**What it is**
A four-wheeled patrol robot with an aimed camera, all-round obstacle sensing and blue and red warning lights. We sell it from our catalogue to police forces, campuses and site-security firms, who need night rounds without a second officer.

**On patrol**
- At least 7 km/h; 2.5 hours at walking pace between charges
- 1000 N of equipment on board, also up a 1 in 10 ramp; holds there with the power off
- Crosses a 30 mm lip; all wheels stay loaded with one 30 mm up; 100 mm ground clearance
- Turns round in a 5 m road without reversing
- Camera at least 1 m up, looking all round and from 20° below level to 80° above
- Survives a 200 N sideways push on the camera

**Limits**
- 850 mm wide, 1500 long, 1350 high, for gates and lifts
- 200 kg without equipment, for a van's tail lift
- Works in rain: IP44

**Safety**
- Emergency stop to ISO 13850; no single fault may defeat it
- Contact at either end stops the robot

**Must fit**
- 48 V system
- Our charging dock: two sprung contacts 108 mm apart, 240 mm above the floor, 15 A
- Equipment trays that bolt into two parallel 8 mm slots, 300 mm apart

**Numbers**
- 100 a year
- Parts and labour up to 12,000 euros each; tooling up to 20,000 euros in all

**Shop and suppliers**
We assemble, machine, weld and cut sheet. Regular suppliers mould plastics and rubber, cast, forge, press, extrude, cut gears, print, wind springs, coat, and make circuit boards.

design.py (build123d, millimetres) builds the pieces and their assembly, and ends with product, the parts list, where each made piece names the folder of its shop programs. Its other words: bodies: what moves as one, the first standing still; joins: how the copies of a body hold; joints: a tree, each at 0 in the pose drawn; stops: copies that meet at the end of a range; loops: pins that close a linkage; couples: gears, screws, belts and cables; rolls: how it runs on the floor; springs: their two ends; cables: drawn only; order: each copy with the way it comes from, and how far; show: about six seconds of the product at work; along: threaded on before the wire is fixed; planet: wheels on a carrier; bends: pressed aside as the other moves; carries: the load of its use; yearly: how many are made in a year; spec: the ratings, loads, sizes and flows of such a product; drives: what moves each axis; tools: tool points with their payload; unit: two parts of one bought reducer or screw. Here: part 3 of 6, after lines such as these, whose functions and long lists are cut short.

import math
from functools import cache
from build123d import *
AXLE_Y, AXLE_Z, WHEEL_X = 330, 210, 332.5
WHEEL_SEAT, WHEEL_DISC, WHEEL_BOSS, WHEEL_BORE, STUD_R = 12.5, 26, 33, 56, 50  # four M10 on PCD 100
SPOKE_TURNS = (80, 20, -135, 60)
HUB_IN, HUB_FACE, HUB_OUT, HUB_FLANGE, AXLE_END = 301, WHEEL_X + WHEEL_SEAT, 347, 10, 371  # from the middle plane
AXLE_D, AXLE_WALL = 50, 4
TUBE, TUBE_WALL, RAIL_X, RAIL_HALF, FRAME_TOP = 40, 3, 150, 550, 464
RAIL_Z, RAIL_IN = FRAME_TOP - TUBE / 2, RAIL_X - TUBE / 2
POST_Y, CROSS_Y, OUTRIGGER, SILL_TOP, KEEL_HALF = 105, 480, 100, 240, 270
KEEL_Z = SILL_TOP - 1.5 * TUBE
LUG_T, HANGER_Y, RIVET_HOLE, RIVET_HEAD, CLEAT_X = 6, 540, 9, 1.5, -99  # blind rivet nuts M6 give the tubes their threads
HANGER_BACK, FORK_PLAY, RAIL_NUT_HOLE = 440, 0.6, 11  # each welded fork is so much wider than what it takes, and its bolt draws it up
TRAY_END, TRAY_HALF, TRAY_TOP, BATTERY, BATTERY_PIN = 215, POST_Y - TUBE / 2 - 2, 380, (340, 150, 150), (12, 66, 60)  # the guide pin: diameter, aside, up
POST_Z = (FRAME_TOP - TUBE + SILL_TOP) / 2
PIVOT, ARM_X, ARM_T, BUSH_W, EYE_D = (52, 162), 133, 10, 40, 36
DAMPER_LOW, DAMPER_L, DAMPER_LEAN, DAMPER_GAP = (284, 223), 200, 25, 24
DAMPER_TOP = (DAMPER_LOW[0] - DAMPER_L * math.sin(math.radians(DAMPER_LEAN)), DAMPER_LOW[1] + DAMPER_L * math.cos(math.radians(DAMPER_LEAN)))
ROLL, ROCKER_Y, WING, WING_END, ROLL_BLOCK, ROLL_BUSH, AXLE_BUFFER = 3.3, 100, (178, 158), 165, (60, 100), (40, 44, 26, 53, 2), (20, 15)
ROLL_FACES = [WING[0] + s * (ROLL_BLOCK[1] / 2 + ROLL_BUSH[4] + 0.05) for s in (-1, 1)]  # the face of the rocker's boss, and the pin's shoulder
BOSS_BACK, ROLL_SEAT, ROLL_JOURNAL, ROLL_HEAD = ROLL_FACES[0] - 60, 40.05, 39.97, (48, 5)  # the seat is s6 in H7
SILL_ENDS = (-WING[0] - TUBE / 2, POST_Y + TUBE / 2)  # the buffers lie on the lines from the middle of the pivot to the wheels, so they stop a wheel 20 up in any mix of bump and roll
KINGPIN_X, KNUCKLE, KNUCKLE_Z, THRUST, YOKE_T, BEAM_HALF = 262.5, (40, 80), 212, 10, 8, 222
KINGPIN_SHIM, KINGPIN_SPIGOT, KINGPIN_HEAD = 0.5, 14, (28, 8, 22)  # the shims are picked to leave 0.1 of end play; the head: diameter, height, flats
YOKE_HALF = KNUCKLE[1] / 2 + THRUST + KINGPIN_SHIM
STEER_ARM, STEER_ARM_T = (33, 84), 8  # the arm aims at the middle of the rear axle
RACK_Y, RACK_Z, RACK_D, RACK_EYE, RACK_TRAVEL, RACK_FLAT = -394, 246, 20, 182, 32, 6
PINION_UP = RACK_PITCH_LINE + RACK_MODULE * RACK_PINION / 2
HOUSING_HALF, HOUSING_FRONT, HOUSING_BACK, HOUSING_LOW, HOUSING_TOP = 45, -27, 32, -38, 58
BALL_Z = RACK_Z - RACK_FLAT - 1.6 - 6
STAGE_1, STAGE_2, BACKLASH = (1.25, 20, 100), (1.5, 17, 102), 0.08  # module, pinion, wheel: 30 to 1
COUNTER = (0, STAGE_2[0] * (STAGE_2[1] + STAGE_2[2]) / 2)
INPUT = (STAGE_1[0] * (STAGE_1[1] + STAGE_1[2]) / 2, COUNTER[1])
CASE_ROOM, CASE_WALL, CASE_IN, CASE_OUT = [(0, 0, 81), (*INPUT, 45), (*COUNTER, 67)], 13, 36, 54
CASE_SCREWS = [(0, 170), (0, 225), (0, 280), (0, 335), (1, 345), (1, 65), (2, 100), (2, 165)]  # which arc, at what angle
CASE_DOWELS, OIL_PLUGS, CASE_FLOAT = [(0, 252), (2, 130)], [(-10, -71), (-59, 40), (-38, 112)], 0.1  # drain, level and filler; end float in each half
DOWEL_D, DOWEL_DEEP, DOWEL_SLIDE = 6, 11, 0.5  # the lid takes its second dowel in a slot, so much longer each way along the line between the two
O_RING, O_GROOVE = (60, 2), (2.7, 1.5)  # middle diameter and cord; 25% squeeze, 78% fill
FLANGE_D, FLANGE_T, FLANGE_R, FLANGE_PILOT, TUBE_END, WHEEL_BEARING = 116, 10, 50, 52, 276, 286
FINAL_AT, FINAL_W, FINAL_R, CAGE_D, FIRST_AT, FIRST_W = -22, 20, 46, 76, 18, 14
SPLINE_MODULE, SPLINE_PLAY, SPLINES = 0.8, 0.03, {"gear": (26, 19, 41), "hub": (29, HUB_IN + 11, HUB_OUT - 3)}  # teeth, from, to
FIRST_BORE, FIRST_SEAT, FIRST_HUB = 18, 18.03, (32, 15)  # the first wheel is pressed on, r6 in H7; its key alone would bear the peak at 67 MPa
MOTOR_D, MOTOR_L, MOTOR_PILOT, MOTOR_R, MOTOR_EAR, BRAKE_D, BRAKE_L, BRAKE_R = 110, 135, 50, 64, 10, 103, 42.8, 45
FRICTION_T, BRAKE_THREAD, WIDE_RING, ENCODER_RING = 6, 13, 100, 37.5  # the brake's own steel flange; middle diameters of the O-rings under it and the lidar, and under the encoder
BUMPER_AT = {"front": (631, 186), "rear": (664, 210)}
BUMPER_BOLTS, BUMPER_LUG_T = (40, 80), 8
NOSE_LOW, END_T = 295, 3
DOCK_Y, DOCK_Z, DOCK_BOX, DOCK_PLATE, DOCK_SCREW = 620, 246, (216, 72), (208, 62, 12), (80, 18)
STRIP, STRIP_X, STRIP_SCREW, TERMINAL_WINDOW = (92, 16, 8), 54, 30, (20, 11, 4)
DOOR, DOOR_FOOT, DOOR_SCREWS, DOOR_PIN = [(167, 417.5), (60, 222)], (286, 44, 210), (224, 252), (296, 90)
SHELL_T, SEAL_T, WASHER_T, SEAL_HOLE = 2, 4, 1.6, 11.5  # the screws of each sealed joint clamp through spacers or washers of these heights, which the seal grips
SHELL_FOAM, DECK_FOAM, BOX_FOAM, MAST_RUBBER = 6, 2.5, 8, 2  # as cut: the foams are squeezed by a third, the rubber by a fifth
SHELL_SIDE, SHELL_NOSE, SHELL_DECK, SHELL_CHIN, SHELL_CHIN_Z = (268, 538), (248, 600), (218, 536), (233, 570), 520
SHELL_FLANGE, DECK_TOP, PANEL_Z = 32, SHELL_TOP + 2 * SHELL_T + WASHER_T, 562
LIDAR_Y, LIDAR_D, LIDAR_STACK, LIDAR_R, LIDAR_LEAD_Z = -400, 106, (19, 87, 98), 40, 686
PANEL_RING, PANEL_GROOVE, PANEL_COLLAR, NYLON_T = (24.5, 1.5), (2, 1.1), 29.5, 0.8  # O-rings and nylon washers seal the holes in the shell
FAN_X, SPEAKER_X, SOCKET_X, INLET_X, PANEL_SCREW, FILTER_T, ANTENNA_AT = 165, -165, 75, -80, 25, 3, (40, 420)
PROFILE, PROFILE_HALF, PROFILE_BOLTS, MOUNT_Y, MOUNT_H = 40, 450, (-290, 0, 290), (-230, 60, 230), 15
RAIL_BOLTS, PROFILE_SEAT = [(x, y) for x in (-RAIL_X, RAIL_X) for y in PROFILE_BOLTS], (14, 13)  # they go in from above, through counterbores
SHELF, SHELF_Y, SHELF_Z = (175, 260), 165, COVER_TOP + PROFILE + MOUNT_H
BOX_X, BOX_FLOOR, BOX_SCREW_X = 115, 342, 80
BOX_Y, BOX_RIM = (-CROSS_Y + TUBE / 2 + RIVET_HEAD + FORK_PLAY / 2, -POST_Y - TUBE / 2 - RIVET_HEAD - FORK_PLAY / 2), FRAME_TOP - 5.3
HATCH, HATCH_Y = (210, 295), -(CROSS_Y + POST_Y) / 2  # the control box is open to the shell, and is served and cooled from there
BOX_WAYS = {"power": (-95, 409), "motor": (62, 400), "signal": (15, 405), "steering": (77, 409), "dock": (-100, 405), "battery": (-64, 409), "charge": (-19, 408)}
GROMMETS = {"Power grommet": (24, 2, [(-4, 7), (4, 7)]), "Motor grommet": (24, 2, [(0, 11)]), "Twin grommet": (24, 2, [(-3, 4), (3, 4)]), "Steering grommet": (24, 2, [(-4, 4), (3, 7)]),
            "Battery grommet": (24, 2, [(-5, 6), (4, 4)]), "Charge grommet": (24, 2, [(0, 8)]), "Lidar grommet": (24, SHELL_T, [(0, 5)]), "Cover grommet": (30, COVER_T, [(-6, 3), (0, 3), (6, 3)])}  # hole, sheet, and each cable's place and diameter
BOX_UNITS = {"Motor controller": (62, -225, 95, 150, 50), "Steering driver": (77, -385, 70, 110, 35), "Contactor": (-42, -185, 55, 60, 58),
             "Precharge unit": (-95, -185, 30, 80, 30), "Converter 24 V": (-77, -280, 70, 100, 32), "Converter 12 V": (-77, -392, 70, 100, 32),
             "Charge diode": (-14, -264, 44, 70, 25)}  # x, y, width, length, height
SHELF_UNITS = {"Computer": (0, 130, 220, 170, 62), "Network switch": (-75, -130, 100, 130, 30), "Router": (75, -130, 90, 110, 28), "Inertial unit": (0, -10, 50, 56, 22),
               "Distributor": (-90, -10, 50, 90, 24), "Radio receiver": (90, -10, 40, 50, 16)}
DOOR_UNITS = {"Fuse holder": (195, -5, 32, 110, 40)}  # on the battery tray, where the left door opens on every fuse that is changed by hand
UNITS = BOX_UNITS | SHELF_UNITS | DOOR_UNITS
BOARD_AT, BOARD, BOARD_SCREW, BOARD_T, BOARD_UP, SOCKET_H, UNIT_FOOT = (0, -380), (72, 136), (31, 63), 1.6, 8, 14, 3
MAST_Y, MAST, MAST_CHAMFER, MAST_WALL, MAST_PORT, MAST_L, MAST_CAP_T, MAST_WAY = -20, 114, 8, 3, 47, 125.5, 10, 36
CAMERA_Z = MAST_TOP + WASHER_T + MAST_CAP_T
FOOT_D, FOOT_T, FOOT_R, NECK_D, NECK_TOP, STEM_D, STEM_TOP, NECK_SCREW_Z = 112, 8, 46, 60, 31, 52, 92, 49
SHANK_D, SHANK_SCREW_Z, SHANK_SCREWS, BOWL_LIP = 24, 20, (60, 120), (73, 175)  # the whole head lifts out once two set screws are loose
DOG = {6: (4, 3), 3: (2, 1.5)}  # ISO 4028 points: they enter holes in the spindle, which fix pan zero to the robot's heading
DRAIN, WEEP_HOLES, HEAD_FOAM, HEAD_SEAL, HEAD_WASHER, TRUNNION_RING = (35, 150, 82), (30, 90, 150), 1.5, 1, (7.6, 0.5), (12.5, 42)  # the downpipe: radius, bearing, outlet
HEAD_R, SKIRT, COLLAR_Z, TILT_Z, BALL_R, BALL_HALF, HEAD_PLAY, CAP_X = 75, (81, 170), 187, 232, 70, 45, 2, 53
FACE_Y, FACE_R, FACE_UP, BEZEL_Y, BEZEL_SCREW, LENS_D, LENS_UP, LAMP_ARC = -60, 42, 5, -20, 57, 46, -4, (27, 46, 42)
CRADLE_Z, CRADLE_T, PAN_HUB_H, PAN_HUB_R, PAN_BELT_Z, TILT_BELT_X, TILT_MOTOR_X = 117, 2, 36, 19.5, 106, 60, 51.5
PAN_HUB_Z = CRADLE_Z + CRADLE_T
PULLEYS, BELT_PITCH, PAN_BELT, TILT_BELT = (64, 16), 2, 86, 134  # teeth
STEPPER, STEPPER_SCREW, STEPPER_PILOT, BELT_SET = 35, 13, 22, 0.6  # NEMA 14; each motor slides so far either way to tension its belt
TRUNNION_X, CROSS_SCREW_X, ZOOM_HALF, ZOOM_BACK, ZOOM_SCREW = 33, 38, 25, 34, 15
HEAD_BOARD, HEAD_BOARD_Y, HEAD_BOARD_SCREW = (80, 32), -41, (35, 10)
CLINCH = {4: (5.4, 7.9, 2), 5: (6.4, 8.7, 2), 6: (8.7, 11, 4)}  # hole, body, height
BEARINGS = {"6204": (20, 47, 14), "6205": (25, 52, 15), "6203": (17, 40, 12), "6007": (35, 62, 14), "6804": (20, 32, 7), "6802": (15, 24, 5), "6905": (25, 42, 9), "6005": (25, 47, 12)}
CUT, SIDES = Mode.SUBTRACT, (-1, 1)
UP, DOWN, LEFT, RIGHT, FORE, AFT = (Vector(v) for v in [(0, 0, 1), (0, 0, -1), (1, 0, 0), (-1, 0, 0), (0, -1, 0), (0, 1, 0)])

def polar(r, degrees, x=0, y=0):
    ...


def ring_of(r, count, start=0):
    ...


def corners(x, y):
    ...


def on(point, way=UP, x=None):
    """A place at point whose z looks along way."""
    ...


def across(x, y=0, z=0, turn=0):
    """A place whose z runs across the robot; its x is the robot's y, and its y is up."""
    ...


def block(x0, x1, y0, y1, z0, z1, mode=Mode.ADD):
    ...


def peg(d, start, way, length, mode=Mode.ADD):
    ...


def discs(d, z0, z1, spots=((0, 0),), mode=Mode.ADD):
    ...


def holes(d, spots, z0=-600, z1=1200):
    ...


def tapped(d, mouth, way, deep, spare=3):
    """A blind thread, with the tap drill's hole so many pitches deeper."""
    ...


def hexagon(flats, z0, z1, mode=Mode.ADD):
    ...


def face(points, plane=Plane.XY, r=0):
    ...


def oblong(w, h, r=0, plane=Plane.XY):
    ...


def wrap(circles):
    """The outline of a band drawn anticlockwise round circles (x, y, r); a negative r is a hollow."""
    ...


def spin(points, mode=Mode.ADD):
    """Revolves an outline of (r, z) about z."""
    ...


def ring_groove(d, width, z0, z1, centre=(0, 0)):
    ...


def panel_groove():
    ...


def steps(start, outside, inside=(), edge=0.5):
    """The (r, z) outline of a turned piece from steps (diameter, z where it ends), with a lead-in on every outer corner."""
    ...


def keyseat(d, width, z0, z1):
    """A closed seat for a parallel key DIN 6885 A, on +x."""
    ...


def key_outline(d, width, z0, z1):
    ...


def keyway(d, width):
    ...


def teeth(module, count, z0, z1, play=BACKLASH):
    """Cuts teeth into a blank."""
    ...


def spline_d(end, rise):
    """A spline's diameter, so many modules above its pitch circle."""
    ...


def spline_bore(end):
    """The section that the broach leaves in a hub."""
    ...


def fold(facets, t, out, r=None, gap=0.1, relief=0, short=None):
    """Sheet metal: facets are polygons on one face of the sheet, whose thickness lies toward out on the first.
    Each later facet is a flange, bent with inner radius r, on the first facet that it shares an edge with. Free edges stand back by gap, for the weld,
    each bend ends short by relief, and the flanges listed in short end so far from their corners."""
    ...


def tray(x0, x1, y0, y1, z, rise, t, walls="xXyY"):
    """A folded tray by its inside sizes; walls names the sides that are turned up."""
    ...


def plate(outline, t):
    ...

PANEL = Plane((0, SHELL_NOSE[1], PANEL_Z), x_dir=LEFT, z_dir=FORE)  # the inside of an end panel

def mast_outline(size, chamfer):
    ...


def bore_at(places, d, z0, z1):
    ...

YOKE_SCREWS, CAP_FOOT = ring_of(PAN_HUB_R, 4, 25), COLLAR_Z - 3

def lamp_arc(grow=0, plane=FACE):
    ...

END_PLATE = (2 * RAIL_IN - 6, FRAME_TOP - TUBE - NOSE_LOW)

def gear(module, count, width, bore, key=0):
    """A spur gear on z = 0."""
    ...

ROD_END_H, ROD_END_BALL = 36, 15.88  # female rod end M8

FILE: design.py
@cache
def make_rod_end():
    with BuildPart() as body:
        peg(22, (0, -4.5, 0), AFT, 9)
        discs(12.5, -ROD_END_H, -9.5)
        hexagon(14, -ROD_END_H, 5 - ROD_END_H)
        holes(8, [(0, 0)], -ROD_END_H, 16 - ROD_END_H)
        Sphere(ROD_END_BALL / 2 + 0.03, rotation=(90, 0, 0), mode=CUT)
    return body.part


@cache
def make_rod_end_ball():
    with BuildPart() as ball:
        Sphere(ROD_END_BALL / 2, rotation=(90, 0, 0))
        block(-10, 10, -6, 6, -10, 10, Mode.INTERSECT)
        peg(8, (0, -10, 0), AFT, 20, CUT)
    return ball.part


# ---------------------------------------------------------------- transaxle; z runs along the axle from the case's parting

def on_wall(spots):
    return [polar(CASE_ROOM[k][2] + CASE_WALL / 2, a, *CASE_ROOM[k][:2]) for k, a in spots]


def case_outline(grow=0):
    return wrap([(x, y, r + grow) for x, y, r in CASE_ROOM])


MOTOR_EARS = ring_of(MOTOR_R, 2, 115)
(FLANGE_DOWEL, *FLANGE_SCREWS), (FACE_DOWEL, *FACE_SCREWS) = ring_of(FLANGE_R, 5), ring_of(FLANGE_R, 5, 180)  # the dowel stands behind the swing arm, where no driver reaches
MOTOR_SCREWS = [(INPUT[0] + x, INPUT[1] + y) for x, y in MOTOR_EARS]


def sealed_face(s, centre, screws):
    """An O-ring's groove in a half's outer face, and round it blind threads, so that none leads into the oil."""
    ring_groove(O_RING[0], O_GROOVE[0], s * (CASE_OUT - O_GROOVE[1]), s * CASE_OUT, centre)
    for at in screws:
        tapped(8, (*at, s * CASE_OUT), DOWN * s, 12, 1.6)


def case_half(s, dowels):
    extrude(case_outline(CASE_WALL), CASE_OUT, UP * s)
    extrude(case_outline(), CASE_IN, UP * s, mode=CUT)
    for name, at in (("6007", (0, 0)), ("6203", COUNTER)):
        holes(BEARINGS[name][1], [at], 0, s * (CASE_IN + BEARINGS[name][2] + CASE_FLOAT))
    holes(30, [COUNTER], 0, s * (CASE_IN + BEARINGS["6203"][2] + 1))
    holes(FLANGE_PILOT, [(0, 0)])
    sealed_face(s, (0, 0), FACE_SCREWS)
    for mouth in [on((x, y, 0), UP * s) for x, y in on_wall(dowels)] + [on((*FACE_DOWEL, s * CASE_OUT), DOWN * s)]:
        add(mouth * Solid.revolve(face([(0, 0), (DOWEL_D / 2, 0), (DOWEL_D / 2, DOWEL_DEEP), (2.9, DOWEL_DEEP), (2.9, DOWEL_DEEP + 1), (0, DOWEL_DEEP + 2.7)], Plane.XZ), 360, Axis.Z), mode=CUT)


def dowel_slot():
    """The centres of the slot's two ends. It points at the first dowel, so it only keeps the lid from turning."""
    first, second = (Vector(p) for p in on_wall(CASE_DOWELS))
    return [tuple(second + (first - second).normalized() * s * DOWEL_SLIDE)[:2] for s in SIDES]


@cache
def make_gear_case():
    with BuildPart() as case:
        case_half(1, CASE_DOWELS)
        holes(MOTOR_PILOT, [INPUT])
        sealed_face(1, INPUT, MOTOR_SCREWS)
        for at in on_wall(CASE_SCREWS):
            tapped(6, (*at, 0), UP, 18)
    return case.part


@cache
def make_gear_case_lid():
    with BuildPart() as lid:
        case_half(-1, CASE_DOWELS[:1])
        extrude(wrap([(*end, DOWEL_D / 2) for end in dowel_slot()]), DOWEL_DEEP, DOWN, mode=CUT)
        holes(6.6, on_wall(CASE_SCREWS))
        holes(12, OIL_PLUGS)
    return lid.part


@cache
def make_plug_seal():
    with BuildPart() as seal:
        spin(steps(0, [(18, 1.5)], [(12.7, 1.5)], 0))
    return seal.part


@cache
def make_breather():
    with BuildPart() as plug:
        spin(steps(-12, [(12, 0), (17, 16)], [(4, 12), (0, 16)]))
        hexagon(17, 0, 6)
        peg(2, (0, -10, 10), AFT, 20, CUT)
    return plug.part


FINAL_SCREWS, FIRST_HOLES = ring_of(FINAL_R, 8, 22.5), ring_of(38, 6, 30)


@cache
def make_final_wheel():
    with BuildPart() as wheel:
        gear(STAGE_2[0], STAGE_2[2], FINAL_W, CAGE_D)
        holes(6, FINAL_SCREWS)
    return wheel.part


@cache
def make_first_wheel():
    (module, _, count), (hub, back), top = STAGE_1, FIRST_HUB, CASE_IN - FIRST_AT
    with BuildPart() as wheel:
        spin(steps(-back, [(hub, 0), (module * (count + 2), FIRST_W), (27, top)], [(FIRST_BORE, top)]))
        teeth(module, count, 0, FIRST_W)
        keyway(FIRST_BORE, 6)
        holes(22, FIRST_HOLES)
    return wheel.part


@cache
def make_motor_pinion():
    with BuildPart() as pinion:
        gear(*STAGE_1[:2], FIRST_W + 2, 12, 4)
    return pinion.part


COUNTER_KEY, COUNTER_TEETH = (FIRST_AT - 13, FIRST_AT + 15), (FINAL_AT - 1, FINAL_AT + FINAL_W + 1)


@cache
def make_countershaft():
    module, count, end = *STAGE_2[:2], CASE_IN + BEARINGS["6203"][2]
    with BuildPart() as shaft:
        spin(steps(-end, [(17.01, -CASE_IN), (21.5, COUNTER_TEETH[0]), (module * (count + 2), COUNTER_TEETH[1]), (21.5, FIRST_AT - FIRST_HUB[1]), (FIRST_SEAT, CASE_IN - 0.5), (17.01, end)]))
        teeth(module, count, *COUNTER_TEETH)
        keyseat(FIRST_BORE, 6, *COUNTER_KEY)
    return shaft.part


def parallel_key(d, width, z0, z1):
    with BuildPart() as key:
        extrude(key_outline(d, width, z0, z1), width, LEFT)
    return key.part


@cache
def make_gear_key():
    return parallel_key(FIRST_BORE, 6, *COUNTER_KEY)


CAGE_MID, CAGE_END = FINAL_AT + 11, CASE_IN + BEARINGS["6007"][2]


@cache
def make_differential_cage():
    low, high = CAGE_MID - 17, CAGE_MID + 17
    with BuildPart() as cage:
        spin(steps(-CAGE_END, [(35.01, -CASE_IN), (42, FINAL_AT - 12), (CAGE_D, FINAL_AT - 8), (108, FINAL_AT), (CAGE_D - 0.03, 12), (42, CASE_IN), (35.01, CAGE_END)],
                   [(28.1, low), (62, high), (28.1, CAGE_END)]))
        peg(8, (-32, 0, CAGE_MID), LEFT, 64)
        for s in SIDES:  # the two bevel planets
            add(Solid.make_cone(7, 13, 10, Plane((s * 21.5, 0, CAGE_MID), z_dir=LEFT * s)))
        holes(6.6, FINAL_SCREWS)
    return cage.part


def side_gear(s):
    mid = s * CAGE_MID
    with BuildPart() as side:
        spin([(0, mid + 7.2), (21, mid + 7.2), (30, mid + 12.6), (30, mid + 16.9), (14, mid + 16.9), (14, CAGE_END), (0, CAGE_END)])
        extrude(spline_bore("gear"), CAGE_END, UP, both=True, mode=CUT)
    return side.part


@cache
def make_side_gear_left():
    return side_gear(1)


@cache
def make_side_gear_right():
    return side_gear(-1)


SEAL_LAND = (CAGE_END + 3.5, 75)


@cache
def make_half_shaft():
    inner, outer = (spline_d(end, -1.35) for end in SPLINES)  # necks, in which the hob runs out
    (_, start, gear_end), (_, hub_start, hub_end) = SPLINES.values()
    with BuildPart() as shaft:
        spin(steps(start, [(spline_d("gear", 1), gear_end), (inner, SEAL_LAND[0]), (25, SEAL_LAND[1]), (26, WHEEL_BEARING - 12), (31, WHEEL_BEARING), (25.01, HUB_IN - 0.5),
                           (outer, hub_start), (spline_d("hub", 1), hub_end), (13, HUB_OUT + 0.5), (16, AXLE_END)]))
        for d, neck, z, run in ((25, inner, SEAL_LAND[0], -3), (25.01, outer, HUB_IN - 0.5, 2.5)):  # each neck rises to its shoulder in a cone
            spin([(0, z), (d / 2 - 0.5, z), (neck / 2, z + run), (0, z + run)])
        for spline in SPLINES.values():
            teeth(SPLINE_MODULE, *spline, SPLINE_PLAY)
    return shaft.part


@cache
def make_axle_flange():
    top = CASE_OUT + FLANGE_T
    with BuildPart() as flange:
        spin(steps(CASE_OUT - 3, [(FLANGE_PILOT - 0.05, CASE_OUT), (FLANGE_D, top), (AXLE_D - 2 * AXLE_WALL - 0.3, top + 5)], [(40, top - 4), (33, top + 5)]))
        holes(9, FLANGE_SCREWS)
        holes(6, [FLANGE_DOWEL])
    return flange.part


@cache
def make_shaft_seal():
    with BuildPart() as seal:
        spin([(20, 0), (20, 7), (12.5, 7), (12.5, 2), (14.5, 2), (14.5, 5), (18, 5), (18, 0)])
    return seal.part


@cache
def make_axle_tube():
    with BuildPart() as pipe:
        spin(steps(CASE_OUT + FLANGE_T, [(AXLE_D, TUBE_END)], [(AXLE_D - 2 * AXLE_WALL, TUBE_END)], 0))
    return pipe.part


@cache
def make_bearing_housing():
    d = BEARINGS["6205"][1]
    with BuildPart() as housing:
        spin(steps(TUBE_END - 5, [(AXLE_D - 2 * AXLE_WALL - 0.3, TUBE_END), (66, HUB_IN + 7)], [(35, WHEEL_BEARING - 2), (46, WHEEL_BEARING), (d, HUB_IN + 7)]))
        holes(55, [(0, 0)], HUB_IN, HUB_IN + 2.15)  # circlip groove DIN 472
    return housing.part


def circlip(inner, outer, t):
    with BuildPart() as clip:
        discs(outer, 0, t)
        holes(inner, [(0, 0)])
        block(0, outer, -inner / 12, inner / 12, 0, t, CUT)
    return clip.part


@cache
def make_bearing_circlip():
    return circlip(46, 55, 2)


def rear_hub_blank():
    with BuildPart() as blank:
        spin(steps(HUB_IN, [(33, HUB_IN + 10), (50, HUB_FACE - HUB_FLANGE), (124, HUB_FACE), (WHEEL_BORE - 0.1, HUB_FACE + 8)],
                   [(24.5, HUB_IN + 3), (spline_d("hub", -0.9), HUB_OUT), (44, HUB_FACE + 8)]))
    return blank.part


@cache
def make_rear_hub():
    with BuildPart() as hub:
        add(rear_hub_blank())
        extrude(spline_bore("hub"), HUB_OUT, UP, mode=CUT)
        holes(10, ring_of(STUD_R, 4, 45))
    return hub.part


@cache
def make_motor_stator():
    with BuildPart() as motor:
        extrude(wrap([(*at, 10) for at in MOTOR_EARS]), MOTOR_EAR, UP)
        holes(15.1, [(0, 0)])
        spin(steps(-3, [(MOTOR_PILOT - 0.04, 0), (MOTOR_D, MOTOR_L)], [(15.1, 16), (62, MOTOR_L - 16), (14.1, MOTOR_L)]))
        block(-18, 18, MOTOR_D / 2 - 4, MOTOR_D / 2 + 16, 10, 55)  # terminal box
        holes(9, MOTOR_EARS, 0, MOTOR_EAR)
        holes(5, ring_of(BRAKE_R, 3, 90), MOTOR_L - BRAKE_THREAD, MOTOR_L)
    return motor.part


MOTOR_SEAT, BRAKE_AT = FIRST_AT + FIRST_W + 1 - CASE_OUT, MOTOR_L + FRICTION_T


@cache
def make_motor_rotor():
    tip = MOTOR_SEAT - FIRST_W - 1.5
    with BuildPart() as rotor:
        spin(steps(tip, [(12, MOTOR_SEAT), (15, 16.1), (60, MOTOR_L - 16.1), (14, BRAKE_AT + BRAKE_L - 2), (11, BRAKE_AT + BRAKE_L + 14)]))
        extrude(key_outline(12, 4, tip + 1.5, MOTOR_SEAT - 1), 4, LEFT)
        extrude(key_outline(14, 5, BRAKE_AT + 2, BRAKE_AT + 18), 5, LEFT)
        holes(4, [(0, 0)], tip, tip + 11)
    return rotor.part


@cache
def make_pinion_washer():
    with BuildPart() as washer:
        discs(18, 0, 2)
        holes(4.5, [(0, 0)])
    return washer.part


@cache
def make_brake_body():
    with BuildPart() as brake:
        spin(steps(6.1, [(BRAKE_D, BRAKE_L)], [(32, BRAKE_L)]))
        discs(10, 0, 7, ring_of(BRAKE_R, 3, 90))
        block(BRAKE_D / 2 - 2, 110, -6, 6, 16, 21)  # hand release
        holes(5.3, ring_of(BRAKE_R, 3, 90))
        holes(3, [(s * 23, 0) for s in SIDES], BRAKE_L - 7, BRAKE_L)
    return brake.part


@cache
def make_brake_flange():
    with BuildPart() as flange:
        spin(steps(-FRICTION_T, [(MOTOR_D, -3), (BRAKE_D, 0)], [(40, 0)], 0.3))
        ring_groove(WIDE_RING, O_GROOVE[0], -FRICTION_T, O_GROOVE[1] - FRICTION_T)
        holes(5.3, ring_of(BRAKE_R, 3, 90))
    return flange.part


@cache
def make_brake_cover_ring():
    """Stretched over flange and body, it closes the gap round the linings."""
    with BuildPart() as ring:
        spin(steps(-3, [(BRAKE_D + 4, 13)], [(BRAKE_D - 0.6, 13)], 0.3))
    return ring.part


@cache
def make_brake_disc():
    with BuildPart() as disc:
        spin(steps(0.05, [(76, 6.05), (28, 20)], [(14, 20)]))
        keyway(14, 5)
    return disc.part


@cache
def make_motor_encoder():
    with BuildPart() as encoder:
        spin(steps(0, [(54, 3), (38, 18)], [(30, 15), (0, 18)]))
        holes(3.4, [(s * 23, 0) for s in SIDES])
        ring_groove(ENCODER_RING, PANEL_GROOVE[0], 0, PANEL_GROOVE[1])
    return encoder.part


@cache
def make_encoder_disc():
    with BuildPart() as disc:
        spin(steps(2, [(16, 9), (28, 11)], [(11.04, 11)]))
    return disc.part


# ---------------------------------------------------------------- electrics

def unit_screws(w, l):
    return [(s * (w / 2 - 7), s * (l / 2 - 7)) for s in SIDES]


def screws_of(units):
    return [(x + dx, y + dy) for x, y, w, l, _ in units.values() for dx, dy in unit_screws(w, l)]


@cache
def make_unit(name):
    """A bought box with two feet, screwed from above, and a strip of keyed sockets on top; the computer, the motor controller and the converters have cooling fins."""
    _, _, w, l, h = UNITS[name]
    with BuildPart() as unit:
        extrude(oblong(w, l, 3), h, UP)
        if name in ("Computer", "Motor controller") or "Converter" in name:
            with GridLocations(10, 1, w // 10 - 1, 1):
                block(-3, 3, -l, l, h - 8, h, CUT)
        block(-11, 11, 8 - l / 2, l / 2 - 8, h - 8, h + SOCKET_H)
        for x, y in unit_screws(w, l):
            block(x - 7, x + 7, y - 7, y + 7, UNIT_FOOT, h + SOCKET_H, CUT)
        holes(4.5, unit_screws(w, l))
    return unit.part


BOARD_SCREWS = [(BOARD_AT[0] + x, BOARD_AT[1] + y) for x, y in corners(*BOARD_SCREW)]
BOX_HOLES = {name: on((x, BOX_Y[0], z), FORE, LEFT) if name in ("steering", "dock") else on((x, BOX_Y[1], z), AFT, LEFT) for name, (x, z) in BOX_WAYS.items()}
BOX_SCREWS = [on((s * BOX_SCREW_X, y + e * 2, RAIL_Z), AFT * e) for y, e in zip(BOX_Y, (1, -1)) for s in SIDES]

@cache
def make_control_box():
    with BuildPart() as box:
        tray(-BOX_X, BOX_X, BOX_Y[0] + 2, BOX_Y[1] - 2, BOX_FLOOR, BOX_RIM - BOX_FLOOR, 2)  # its corner seams are caulked
        holes(CLINCH[4][0], screws_of(BOX_UNITS))
        holes(4.2, BOARD_SCREWS)
        bore_at(BOX_HOLES.values(), 24, -3, 1)
        bore_at(BOX_SCREWS, 6.6, -3, 1)
    return box.part


@cache
def make_box_seal():
    with BuildPart() as seal:
        extrude(oblong(2 * BOX_X + 16, BOX_Y[1] - BOX_Y[0] + 2, 5), BOX_FOAM, DOWN)
        extrude(oblong(HATCH[0] + 8, HATCH[1] + 8, 5), BOX_FOAM, DOWN, mode=CUT)
    return seal.part


def make_grommet(name):
    """Slit on one side, so that it closes round leads that have their plugs on."""
    hole, t, cables = GROMMETS[name]
    with BuildPart() as grommet:
        spin(steps(-t - 2, [(hole + 2, -t), (hole, 0), (hole + 5, 2)]))
        for x, d in cables:
            holes(d, [(x, 0)])
    return grommet.part


CLEAT_H = FRAME_TOP - TUBE - RIVET_HEAD - BOX_WAYS["power"][1] + 7


@cache
def make_cable_cleat():
    with BuildPart() as cleat:
        extrude(oblong(32, 24, 2), CLEAT_H, UP)
        holes(6.6, [(0, 0)])
        for s in SIDES:
            peg(7, (s * 8, -15, CLEAT_H - 7), AFT, 30, CUT)
    return cleat.part


@cache
def make_vehicle_board():
    with BuildPart() as board:
        extrude(oblong(*BOARD, 2), BOARD_T, UP)
        holes(3.2, corners(*BOARD_SCREW))
    return board.part


@cache
def make_battery():
    """It slides in through the right door like a drawer."""
    (w, l, h), (d, aside, up), ear_z = BATTERY, BATTERY_PIN, POST_Z - SILL_TOP - 2
    front = -w / 2 - RIVET_HEAD
    with BuildPart() as pack:
        extrude(oblong(w, l, 6), h, UP)
        block(front, -w / 2, -60, 60, ear_z - 12, ear_z + 12)
        extrude(across(front, 0, ear_z) * oblong(2 * POST_Y + 24, 24, 6), END_T, RIGHT)  # ears
        bore_at([across(front, s * POST_Y, ear_z) for s in SIDES], 7, -END_T, 0)
        extrude(Pos(-w / 2, 0, 48) * oblong(100, 138, 16), 16, UP)  # handle
        block(-w / 2 - 38, -w / 2, -57, 57, 48, 64, CUT)
        block(-w / 2 - 22, -w / 2, -40, 40, h - 40, h - 20)  # keyed socket: power, charging and CAN
        add(across(w / 2, aside, up) * Solid.revolve(face([(0, 0), (d / 2, 0), (d / 2, 6), (d / 2 - 3, 14), (0, 14)], Plane.XZ), 360, Axis.Z))
    return pack.part


SLOT = [(0, -4.1), (4.3, -4.1), (4.3, -10), (7, -10), (12.6, -4.5)]  # half of a slot 8, as depth and side


@cache
def profile_section():
    half = [(PROFILE / 2 - deep, side) for deep, side in SLOT]
    with BuildSketch() as section:
        RectangleRounded(PROFILE, PROFILE, 3)
        Circle(3.4, mode=CUT)
        with PolarLocations(0, 4):
            Polygon(*[(x, -y) for x, y in half], *half[::-1], align=None, mode=CUT)
    return section.sketch.face()


@cache
def make_payload_rail():
    with BuildPart() as rail:
        extrude(profile_section(), PROFILE_HALF, UP, both=True)
        for y in PROFILE_BOLTS:
            for d, deep in ((9, PROFILE), PROFILE_SEAT):
                peg(d, (0, -PROFILE / 2, y), AFT, deep, CUT)
    return rail.part


@cache
def make_mount_nut():
    with BuildPart() as nut:
        extrude(face([(-6.8, 0), (-6.8, -3), (-4, -6.2), (4, -6.2), (6.8, -3), (6.8, 0)], Plane.XZ), 11, AFT, both=True)
        holes(6, [(0, 0)])
    return nut.part


@cache
def make_rubber_mount():
    with BuildPart() as mount:
        spin([(0, -10), (3, -10), (3, 0), (10, 0), (10, 2), (9, MOUNT_H / 2), (10, MOUNT_H - 2), (10, MOUNT_H), (3, MOUNT_H), (3, MOUNT_H - 7), (0, MOUNT_H - 7)])
    return mount.part


MOUNTS = [(s * RAIL_X, y) for s in SIDES for y in MOUNT_Y]


@cache
def make_electronics_tray():
    with BuildPart() as shelf:
        tray(-SHELF[0], SHELF[0], -SHELF[1], SHELF[1], 2, 16, 2)
        holes(6.6, MOUNTS)
        holes(CLINCH[4][0], screws_of(SHELF_UNITS))
    return shelf.part


def panel_body(d, t, collar, rear):
    """The fixed part of a panel unit: its collar stands on z = 0, its thread passes a panel t thick."""
    spin(steps(-rear, [(d - 1, -t - 11), (d, 0), collar]))


def panel_nut(d):
    with BuildPart() as nut:
        hexagon(d + 6, -5, 0)
        holes(d, [(0, 0)])
    return nut.part


@cache
def make_stop_button():
    with BuildPart() as button:
        panel_body(22, SHELL_T, (PANEL_COLLAR, 11), 47)
        panel_groove()
        spin([(0, 11), (10, 11), (10, 20), (20, 22), (20, 32), (15, 38), (0, 39)])
    return button.part


@cache
def make_isolator():
    with BuildPart() as switch:
        panel_body(22, END_T, (34, 8), 45)
        block(-20, 20, -4, 4, 8, 28)
    return switch.part


@cache
def make_switch_nut():
    return panel_nut(22)


@cache
def make_charge_socket():
    with BuildPart() as socket:
        panel_body(20, SHELL_T, (PANEL_COLLAR, 6), 24)
        panel_groove()
        holes(15, [(0, 0)], -6, 6)
    return socket.part


@cache
def make_socket_nut():
    return panel_nut(20)


@cache
def make_antenna():
    with BuildPart() as antenna:
        spin([(0, -14), (6, -14), (6, 0), (40, 0), (40, 8), (32, 15), (0, 16)])
        panel_groove()
    return antenna.part


@cache
def make_antenna_nut():
    return panel_nut(12)


@cache
def make_fan():
    with BuildPart() as fan:
        extrude(oblong(60, 60, 4), 25, UP)
        holes(57, [(0, 0)])
        discs(28, 1, 25)
        with PolarLocations(0, 4, 45):
            block(0, 30, -1.2, 1.2, 22, 25)
        with PolarLocations(20, 7), Locations(Pos(0, 0, 11) * Rot(40, 0, 0)):
            Box(15, 1.2, 18)
        holes(4.3, corners(PANEL_SCREW, PANEL_SCREW))
    return fan.part


def vent_flange():
    extrude(oblong(66, 66, 5), FILTER_T, UP)
    ring_groove(O_RING[0], O_GROOVE[0], 0, O_GROOVE[1])
    holes(4.3, corners(PANEL_SCREW, PANEL_SCREW))


@cache
def make_filter():
    with BuildPart() as screen:
        vent_flange()
        for y in range(-24, 25, 2):
            half = math.sqrt(26 ** 2 - y ** 2)
            block(-half, half, y - 0.45, y + 0.45, 0, FILTER_T, CUT)
    return screen.part


@cache
def make_speaker():
    with BuildPart() as speaker:
        vent_flange()
        spin([(0, 3), (28, 3), (16, 18), (21, 18), (21, 30), (0, 30)])
        spin([(0, 0), (26, 0), (8, 12), (0, 9)], CUT)
    return speaker.part


# ---------------------------------------------------------------- camera: inside

def pulley_r(count):
    return count * BELT_PITCH / (2 * math.pi)


def belt_span(length):
    """The distance between the pulleys for a belt of so many teeth."""
    big, small = map(pulley_r, PULLEYS)
    span = length * BELT_PITCH / 2
    for _ in range(60):
        a = math.asin((big - small) / span)
        span -= (2 * span * math.cos(a) + big * (math.pi + 2 * a) + small * (math.pi - 2 * a) - length * BELT_PITCH) / 2
    return span


PAN_SPAN, TILT_SPAN = belt_span(PAN_BELT), belt_span(TILT_BELT)
PULLEY_HUB, PAN_MAGNET = 10.5, (-19, 0)  # from the belt's middle to the hub's end; the pocket of the home magnet
STEPPER_SCREWS, SPINDLE_TOP = corners(STEPPER_SCREW, STEPPER_SCREW), PAN_HUB_Z + 30
HEAD_BOARD_SCREWS = [(s * HEAD_BOARD_SCREW[0], HEAD_BOARD_Y + HEAD_BOARD_SCREW[1]) for s in SIDES]
TILT_MOTOR = on((TILT_MOTOR_X, 0, TILT_Z - TILT_SPAN), LEFT, AFT)


def belt(span):
    band = lambda rise: wrap([(0, 0, pulley_r(PULLEYS[0]) + rise), (span, 0, pulley_r(PULLEYS[1]) + rise)])
    with BuildPart() as loop:
        plate(band(0.4), 6)
        extrude(band(-0.25), 4, UP, both=True, mode=CUT)
    return loop.part


@cache
def make_pan_belt():
    return belt(PAN_SPAN)


@cache
def make_tilt_belt():
    return belt(TILT_SPAN)


def pulley(count, bore, hub, magnets=()):
    """A GT2 pulley about the belt's middle, with its hub on +z and a set screw on +x."""
    r = pulley_r(count) - 0.254
    with BuildPart() as wheel:
        spin(steps(-4.5, [(2 * r + 3.4, -3.5), (2 * r, 3.5), (2 * r + 3.4, 4.5), (hub, PULLEY_HUB)], [(bore, PULLEY_HUB)], 0))
        holes(1.15, ring_of(r - 0.17, count), -3.5, 3.5)
        peg(3, (0, 0, PULLEY_HUB - 3), LEFT, hub, CUT)
        for x, y in magnets:
            peg(4.2, (x, y, 4), UP, 2, CUT)
    return wheel.part


@cache
def make_pan_pulley():
    return pulley(PULLEYS[0], 25, 32, [PAN_MAGNET])


@cache
def make_tilt_pulley():
    return pulley(PULLEYS[0], 15, 22)


@cache
def make_motor_pulley():
    return pulley(PULLEYS[1], 5, 12)


def stepper(length):
    with BuildPart() as motor:
        extrude(face(mast_outline(STEPPER, 4)), length, DOWN)
        discs(STEPPER_PILOT, 0, 2)
        holes(5.1, [(0, 0)], -length + 3, 2)
        holes(3, STEPPER_SCREWS, -4.5, 0)
    return motor.part


@cache
def make_pan_motor():
    return stepper(42)


@cache
def make_tilt_motor():
    return stepper(28)


@cache
def make_stepper_shaft():
    with BuildPart() as shaft:
        spin(steps(-24.9, [(5, 18)], edge=0.3))
    return shaft.part


PAN_BEARINGS = (PAN_HUB_Z, PAN_HUB_Z + 19)
SPINDLE_CLIP = PAN_BEARINGS[1] + BEARINGS["6804"][2]
SPINDLE_HOLES = [(Rot(0, 0, a) * on((d / 2, 0, z), LEFT), size) for d, z, size, angles in ((SHANK_D, SHANK_SCREW_Z, 6, SHANK_SCREWS), (25, PAN_BELT_Z + PULLEY_HUB - 3, 3, [0])) for a in angles]


@cache
def make_pan_spindle():
    with BuildPart() as spindle:
        spin(steps(SHANK_SCREW_Z - 8, [(SHANK_D - 0.04, STEM_TOP), (30, PAN_BELT_Z - 4.5), (24.98, PAN_HUB_Z - 2), (23, PAN_HUB_Z), (19.98, SPINDLE_TOP)], [(12.5, SPINDLE_TOP)]))
        spin([(9.5, SPINDLE_CLIP), (11, SPINDLE_CLIP), (11, SPINDLE_CLIP + 1.3), (9.5, SPINDLE_CLIP + 1.3)], CUT)  # circlip groove DIN 471
        for at, size in SPINDLE_HOLES:
            d, deep = DOG[size]
            add(at * Solid.revolve(face([(0, 1), (d / 2, 1), (d / 2, -deep), (0, -deep - 0.3 * d)], Plane.XZ), 360, Axis.Z), mode=CUT)
    return spindle.part


def dog_screw(d, length):
    """It stands on the root of its point."""
    with BuildPart() as screw:
        spin(steps(-DOG[d][1], [(DOG[d][0] - 0.04, 0), (d, length - DOG[d][1])], edge=0))
        hexagon(d / 2, length - DOG[d][1] - 0.6 * d, length, CUT)
    return screw.part


@cache
def make_shank_screw():
    return dog_screw(6, 20)


@cache
def make_pan_pulley_screw():
    return dog_screw(3, 5)


@cache
def make_pan_spacer():
    with BuildPart() as spacer:
        spin(steps(PAN_BEARINGS[0] + BEARINGS["6804"][2], [(23, PAN_BEARINGS[1])], [(20.2, PAN_BEARINGS[1])], 0.3))
    return spacer.part


@cache
def make_spindle_circlip():
    return circlip(19, 24, 1.2)


@cache
def make_slip_ring():
    with BuildPart() as ring:
        spin(steps(-24, [(12.4, -1), (5, 0)]))
    return ring.part


PAN_CABLE_Z = PAN_HUB_Z + PAN_HUB_H - 3


@cache
def make_pan_hub():
    d, width, top = BEARINGS["6804"][1] - 0.01, BEARINGS["6804"][2], PAN_HUB_Z + PAN_HUB_H  # N7: the outer rings turn
    with BuildPart() as hub:
        spin(steps(PAN_HUB_Z, [(46, top)], [(d, PAN_HUB_Z + width), (29, PAN_BEARINGS[1]), (d, top)]))
        for x, y in YOKE_SCREWS:
            tapped(3, (x, y, top), DOWN, 7)
        for x, y in ring_of(PAN_HUB_R, 4, 45):
            tapped(3, (x, y, PAN_HUB_Z), UP, 7)
        peg(5, (0, 0, PAN_CABLE_Z - 0.5), RIGHT + FORE, 30, CUT)  # cable way
    return hub.part


@cache
def make_cable_bush():
    with BuildPart() as bush:
        spin(steps(0, [(5.04, 8)], [(4.3, 8)], 0))
    return bush.part


@cache
def make_pan_cradle():
    x, z = TILT_MOTOR_X, PAN_HUB_Z
    floor = [(x, -20), (x, 20), (20, 26), (18, 60.5), (-18, 60.5), (-20, 24), (-25, 4), (-48, -10), (-44, -38), (x - 10, -38)]
    top = TILT_Z - TILT_SPAN + STEPPER / 2
    with BuildPart() as cradle:
        fold([[(*p, z) for p in floor], [(x, -20, z), (x, 20, z), (x, 20, top), (x, -20, top)]], CRADLE_T, DOWN, gap=0)
        holes(29, [(0, 0)])
        holes(3.4, ring_of(PAN_HUB_R, 4, 45))
        holes(4.2, HEAD_BOARD_SCREWS)
        with Locations((0, PAN_SPAN, z), TILT_MOTOR):
            holes(STEPPER_PILOT + 2 * BELT_SET, [(0, 0)], -3, 3)
            holes(3 + 2 * BELT_SET, STEPPER_SCREWS, -3, 3)
    return cradle.part


@cache
def make_camera_board():
    w, h = HEAD_BOARD[0] / 2, HEAD_BOARD[1] / 2
    with BuildPart() as board:
        extrude(face([(-w + 12, -h), (w - 12, -h), (w, -h + 12), (w, h), (-w, h), (-w, -h + 12)]), BOARD_T, UP)
        holes(3.2, [(s * HEAD_BOARD_SCREW[0], HEAD_BOARD_SCREW[1]) for s in SIDES])
    return board.part


def trunnion(more):
    with BuildPart() as pin:
        spin(steps(TRUNNION_X, [(14.98, CAP_X + 0.5), (17.8, TILT_BELT_X - 4.5)] + more, [(8, (more or [(0, TILT_BELT_X - 4.5)])[-1][1])], 0.4))
        peg(3, (0, 0, CROSS_SCREW_X), LEFT, 10, CUT)
        ring_groove(TRUNNION_RING[0] + 2, 2, *[TRUNNION_RING[1] + s * PANEL_GROOVE[0] / 2 for s in SIDES])
    return pin.part


@cache
def make_drive_trunnion():
    return trunnion([(14.98, TILT_BELT_X + PULLEY_HUB - 0.5)])


@cache
def make_idle_trunnion():
    return trunnion([])


@cache
def make_zoom_camera():
    with BuildPart() as camera:
        block(-ZOOM_HALF, ZOOM_HALF, -32, ZOOM_BACK, -28, 28)
        peg(42, (0, -32, 0), FORE, 20)
        peg(34, (0, -52, 0), AFT, 2, CUT)
        for s in SIDES:
            peg(3, (s * ZOOM_SCREW, ZOOM_BACK, 0), FORE, 6, CUT)
    return camera.part


@cache
def make_infrared_lamp():
    with BuildPart() as lamp:
        extrude(lamp_arc(1, Plane.XY), 1.6, DOWN)
        discs(8, 0, 1.5, [polar(sum(LAMP_ARC[:2]) / 2, 90 + a) for a in (-27, -9, 9, 27)])
        for s in SIDES:  # cooling fins
            with PolarLocations(0, 6, 90 + s * 8, s * 36):
                block(LAMP_ARC[0] + 1, LAMP_ARC[1] - 2, -0.6, 0.6, -14, -1.6)
    return lamp.part


@cache
def make_home_switch():
    with BuildPart() as switch:
        block(-3, 3, -4, 4, 0, 3)
    return switch.part


# ---------------------------------------------------------------- standard parts

@cache
def make_standard(name):
    """Screws, nuts, washers, pins and clinch parts by their designation."""
    kind, size = name.split()
    d, length = ([float(v) for v in size.lstrip("M").split("x")] + [0])[:2]
    flats = {4: 7, 6: 10, 8: 13, 10: 16, 12: 18, 16: 24}.get(d)
    with BuildPart() as part:
        if kind in ("ISO4762", "ISO7380", "ISO4017", "ROD", "ISO4026", "ISO10642"):
            discs(d, -length, 0)
        if kind == "ISO4762":
            spin(steps(0, [({3: 5.5, 4: 7, 5: 8.5, 6: 10, 8: 13, 10: 16, 12: 18}[d], d)], edge=0.1 * d))
            hexagon(0.8 * d, d / 2, d, CUT)
        elif kind == "ISO7380":
            high = 0.55 * d
            spin([(0, 0), (0.95 * d, 0), (0.95 * d, 0.15 * high), (0.8 * d, 0.6 * high), (0.4 * d, high), (0, high)])
            hexagon(0.6 * d, 0.3 * high, high, CUT)
        elif kind == "ISO10642":
            spin([(0, 0), (1.12 * d, 0), (d / 2, -0.62 * d), (0, -0.62 * d)])
            hexagon(0.65 * d, -0.4 * d, 0, CUT)
        elif kind == "ISO4017":
            hexagon(flats, 0, 0.65 * d)
        elif kind == "ISO10511":
            high, top = {4: (3.2, 5), 8: (6.8, 9.2), 10: (8.4, 11.4), 12: (10.8, 14.4), 16: (14.8, 19.6)}[d]
            hexagon(flats, 0, high)
            discs(0.94 * flats, high, top)
        elif kind == "ISO4035":
            hexagon(flats, 0, d / 2)
        elif kind == "DIN1587":
            hexagon(flats, 0, 0.8 * d)
            discs(1.5 * d, 0.8 * d, 2 * d)
            fillet(part.edges().sort_by(Axis.Z)[-1], 0.7 * d)
            holes(d, [(0, 0)], 0, 1.2 * d)
        elif kind == "ISO7089":
            outside, t, d = {3: (7, 0.5, 3.2), 6: (12, 1.6, 6.4), 8: (16, 1.6, 8.4), 10: (20, 2, 10.5), 12: (24, 2.5, 13), 16: (30, 3, 17)}[d]
            discs(outside, 0, t)
        elif kind in ("NYLON", "DIN137"):
            outside, t, bore = {3: (7, HEAD_WASHER[1], 3.2), 4: (9, NYLON_T, 4.3), 6: (12, WASHER_T, 6.4)}[d]
            discs(outside, 0, t)
            holes(bore, [(0, 0)])
        elif kind == "CLINCH":
            spin(steps(-0.9, [(CLINCH[d][0], 0), CLINCH[d][1:]], edge=0))
        elif kind == "INSERT":
            discs(d + 1, -length, 0)
        elif kind == "ORING":
            Torus((d + length) / 2, length / 2)
        elif kind in ("STANDOFF", "STUD", "ISO2338", "MAGNET"):
            discs(4.2 if kind == "STANDOFF" else d, 0, length)
        if kind in ("ISO10511", "ISO4035", "ISO7089", "CLINCH", "STANDOFF", "INSERT"):
            holes(d, [(0, 0)])
    return part.part


@cache
def make_bearing(size, ring):
    bore, outside, width = BEARINGS[size]
    track = bore + 0.32 * (outside - bore)
    with BuildPart() as bearing:
        if ring == "inner":
            spin(steps(0, [(track, width)], [(bore, width)], 0.3))
        else:  # with its balls and seals
            rim, shield = outside / 2 - 0.12 * (outside - bore), 0.4
            spin([(outside / 2 - 0.3, 0), (outside / 2, 0.3), (outside / 2, width - 0.3), (outside / 2 - 0.3, width), (rim, width), (rim, width - shield),
                  (track / 2 + 0.05, width - shield), (track / 2 + 0.05, shield), (rim, shield), (rim, 0)])
    return bearing.part


# ---------------------------------------------------------------- where each copy stands; fours go front right, front left, rear right, rear left

HERE, ROUND = Pos(), Rot(0, 0, 180)
ENDS, QUARTERS = (ROUND, HERE), corners(1, 1)
AXLES = [on((0, e * AXLE_Y, AXLE_Z), LEFT * s, FORE) for e, s in QUARTERS]
HUBS = [axle * Rot(0, 0, turn) for axle, turn in zip(AXLES, SPOKE_TURNS)]
WHEELS = [hub * Pos(0, 0, WHEEL_X) for hub in HUBS]
KINGPINS = [Pos(s * KINGPIN_X, -AXLE_Y, KNUCKLE_Z) * end for s, end in zip(SIDES, ENDS)]
DAMPER_FEET, DAMPER_HEADS, PIVOTS = ([Vector(s * x, e * y, z) for e, s in QUARTERS] for x, (y, z) in ((RAIL_X, DAMPER_LOW), (RAIL_X, DAMPER_TOP), (ARM_X, PIVOT)))
DAMPERS = [on(low, top - low, LEFT) for low, top in zip(DAMPER_FEET, DAMPER_HEADS)]
ROLL_AXIS, ARMS = on((0, 0, PIVOT[1]), FORE, LEFT), [ENDS[e > 0] * across(e * s * ARM_X) for e, s in QUARTERS]
THRUST_BEARINGS = [at * on((0, 0, s * (YOKE_HALF - KINGPIN_SHIM)), DOWN * s) for at in KINGPINS for s in SIDES]
PIVOT_FORK, DAMPER_FORK = (BUSH_W + FORK_PLAY) / 2, (DAMPER_GAP + FORK_PLAY) / 2
FOOT_FORK = DAMPER_GAP / 2 + FORK_PLAY  # its inner cheek is the arm
RACK = Pos(0, RACK_Y, RACK_Z)
SERVO = RACK * on((0, HOUSING_BACK, PINION_UP), FORE, DOWN)
PINION_SEAT = SERVO * Pos(0, 0, HOUSING_BACK)
ENCODER = SERVO * Pos(0, 0, HOUSING_BACK - HOUSING_FRONT) * Rot(0, 0, 90)
TIE_RODS = [(Vector(s * RACK_EYE, RACK_Y, BALL_Z), Vector(s * (KINGPIN_X + STEER_ARM[0]), -AXLE_Y - STEER_ARM[1], BALL_Z)) for s in SIDES]
ROD_ENDS = [on(a, a - b, UP.cross(a - b)) for pair in TIE_RODS for a, b in (pair, pair[::-1])]
CASE = across(0, AXLE_Y, AXLE_Z)
COUNTERSHAFT, MOTOR = CASE * Pos(*COUNTER) * Rot(0, 0, 270), CASE * Pos(*INPUT, CASE_OUT)
ROTOR, BRAKE = MOTOR * Rot(0, 0, 180 / STAGE_1[1]), MOTOR * Pos(0, 0, BRAKE_AT)
PINION_END = ROTOR * Pos(0, 0, MOTOR_SEAT - FIRST_W - 2)
SHELF_AT = Pos(0, SHELF_Y, SHELF_Z)
UNIT_BASES = ((BOX_UNITS, Pos(0, 0, BOX_FLOOR)), (SHELF_UNITS, SHELF_AT * Pos(0, 0, 2)), (DOOR_UNITS, Pos(0, 0, SILL_TOP + 2)))
CLEAT = on((CLEAT_X, POST_Y, FRAME_TOP - TUBE), DOWN, LEFT)
DOOR_NUTS = [on((s * x, 0, KEEL_Z - TUBE / 2), DOWN) for s in SIDES for x in DOOR_SCREWS]
BATTERY_NUTS, BUFFER_NUTS = [on((-RAIL_X - TUBE / 2, e * POST_Y, POST_Z), RIGHT) for e in SIDES], [on((s * RAIL_X, -WING[0], SILL_TOP - TUBE), DOWN) for s in SIDES]
BUMPERS = [end * Pos(0, *BUMPER_AT[name]) for end, name in zip(ENDS, BUMPER_AT)]
DOCK, NOSE = on((0, -DOCK_Y, DOCK_Z), FORE, LEFT), on((0, -SHELL_NOSE[1] - SHELL_T, PANEL_Z), FORE, LEFT)
END_PLATES = [on((0, e * HANGER_Y, NOSE_LOW + END_PLATE[1] / 2), AFT * e, RIGHT * e) for e in SIDES]
LIDAR, CAMERA = Pos(0, LIDAR_Y, DECK_TOP), Pos(0, MAST_Y, CAMERA_Z)
BALL = CAMERA * Pos(0, 0, TILT_Z)
PAN_MOTOR = CAMERA * on((0, PAN_SPAN, PAN_HUB_Z), DOWN)
CAMERA_PULLEYS = [CAMERA * Pos(0, 0, PAN_BELT_Z), BALL * across(TILT_BELT_X), CAMERA * Pos(0, PAN_SPAN, PAN_BELT_Z) * Rot(0, 0, 90), BALL * across(TILT_BELT_X, 0, -TILT_SPAN)]
CAMERA_BOARD, VEHICLE_BOARD = CAMERA * Pos(0, HEAD_BOARD_Y, CRADLE_Z + BOARD_UP), Pos(*BOARD_AT, BOX_FLOOR - 2 + BOARD_UP)


def spots(points, z, way=UP, base=HERE):
    return [base * on((x, y, z), way) for x, y in points]


def along(places, *heights):
    return [at * Pos(0, 0, z) for at in places for z in heights]


def outward(points, by):
    """Bolt heads (by > 0) and nuts (by < 0) beside points on the robot's sides."""
    return [on(p + way * by, way if by > 0 else -way) for p in points for way in [LEFT if p.X > 0 else RIGHT]]


def tail(x, z=0, deep=-SHELL_T, way=AFT):
    return on(PANEL.from_local_coords((x, z, deep)), way, LEFT)


def panel_screws(x, deep=-SHELL_T - NYLON_T, way=AFT):
    return [tail(x + dx, dz, deep, way) for dx, dz in corners(PANEL_SCREW, PANEL_SCREW)]


STEEL, STRONG, SHEET, ALLOY, NYLON = "mild steel S235", "structural steel S355", "aluminium 5052-H32", "aluminium 6061-T6", "PA12"
GEAR_STEEL, BLACK, WHITE, DARK = "alloy steel 42CrMo4", "black paint", "white paint", "#34373d paint"

MADE = {  # material, finish, places
    "Frame rail": (STEEL, BLACK, [on((s * RAIL_X, 0, RAIL_Z), AFT, LEFT) for s in SIDES]),
    "Cross tube": (STEEL, BLACK, [across(0, y, RAIL_Z, turn) for y, turn in ((-CROSS_Y, 0), (-POST_Y, 180), (POST_Y, 0), (CROSS_Y, 180))]),
    "Outrigger": (STEEL, BLACK, [across(s * (RAIL_X + TUBE / 2 + OUTRIGGER / 2), y, RAIL_Z) for s in SIDES for y in (-CROSS_Y, -POST_Y, POST_Y, CROSS_Y)]),
    "Post": (STEEL, BLACK, [Pos(s * RAIL_X, e * POST_Y, POST_Z) for e, s in QUARTERS]),
    "Sill": (STEEL, BLACK, [on((s * RAIL_X, sum(SILL_ENDS) / 2, SILL_TOP - TUBE / 2), AFT, LEFT) for s in SIDES]),
    "Keel": (STEEL, BLACK, [across(0, 0, KEEL_Z)]),
    "Dock beam": (STEEL, BLACK, [across(0, TUBE / 2 - HANGER_Y, DOCK_Z)]),
    "Pivot lug": (STEEL, BLACK, [across(s * ARM_X + k * (PIVOT_FORK + LUG_T / 2)) for s in SIDES for k in SIDES]),
    "Damper lug": (STEEL, BLACK, [across(p.X + k * (DAMPER_FORK + LUG_T / 2), p.Y, p.Z) for p in DAMPER_HEADS for k in SIDES]),
    "Front hanger": (STEEL, BLACK, [ROUND * across(-s * (RAIL_IN - LUG_T / 2)) for s in SIDES]),
    "Rear hanger": (STEEL, BLACK, [across(s * (RAIL_IN - LUG_T / 2)) for s in SIDES]),
    "Nose plate": (STEEL, BLACK, END_PLATES[:1]),
    "Tail plate": (STEEL, BLACK, END_PLATES[1:]),
    "Battery tray": (STEEL, BLACK, [Pos(0, 0, SILL_TOP)]),
    "Battery stop": (STEEL, BLACK, [across(BATTERY[0] / 2, 0, SILL_TOP + 2)]),
    "Dock box": (STEEL, BLACK, [DOCK]),
    "Dock plate": ("acetal (POM)", "#2c2d30 plastic", [DOCK]),
    "Dock strip": ("brass C360", "brass", [DOCK * Pos(s * STRIP_X, 0, DOCK_PLATE[2]) for s in SIDES]),
    "Bumper": (STEEL, "#3c4148 paint", BUMPERS),
    "Bumper lug": (STEEL, "#3c4148 paint", [at * across(s * (RAIL_IN + FORK_PLAY + BUMPER_LUG_T / 2)) for at in BUMPERS for s in SIDES]),
    "Swing arm": (STRONG, BLACK, ARMS[2:]),
    "Axle lug": (STEEL, BLACK, [ENDS[e > 0] * across(e * s * (RAIL_X + FOOT_FORK + LUG_T / 2)) for e, s in QUARTERS]),
    "Arm eye": (STRONG, BLACK, [across(*p) for p in PIVOTS]),
    "Rocker boss": (STRONG, BLACK, along([ROLL_AXIS], (BOSS_BACK + ROLL_FACES[0]) / 2)),
    "Rocker tube": (STRONG, BLACK, [across(s * (2 * ARM_X - ARM_T + ROLL_BLOCK[0]) / 4, -ROCKER_Y, PIVOT[1]) for s in SIDES]),
    "Rocker cheek": (STRONG, BLACK, ARMS[:2]),
    "Roll pin": (GEAR_STEEL, "blackened steel", [ROLL_AXIS]),
    "Roll block": (STRONG, BLACK, along([ROLL_AXIS], WING[0])),
    "Axle wing": (STRONG, BLACK, [across(s * (WING_END + ROLL_BLOCK[0] / 2) / 2, -WING[0], WING[1]) for s in SIDES]),
    "Front arm": (STRONG, BLACK, ARMS[:2]),
    "Front beam": (STRONG, BLACK, [across(0, -AXLE_Y, AXLE_Z)]),
    "Axle yoke": (STEEL, BLACK, KINGPINS),
    "Rack cheek": (STEEL, BLACK, [RACK * across(s * (HOUSING_HALF + LUG_T / 2)) for s in SIDES]),
    "Kingpin": ("steel C45", "ground steel", KINGPINS),
    "Knuckle": (STRONG, BLACK, KINGPINS),
    "Stub axle": (STRONG, BLACK, AXLES[:2]),
    "Steering arm": (STEEL, BLACK, [Pos(s * KINGPIN_X, -AXLE_Y, RACK_Z - RACK_FLAT + STEER_ARM_T / 2) * Rot(0, 90 - 90 * s, 0) for s in SIDES]),
    "Front hub": ("steel C45", "blackened steel", HUBS[:2]),
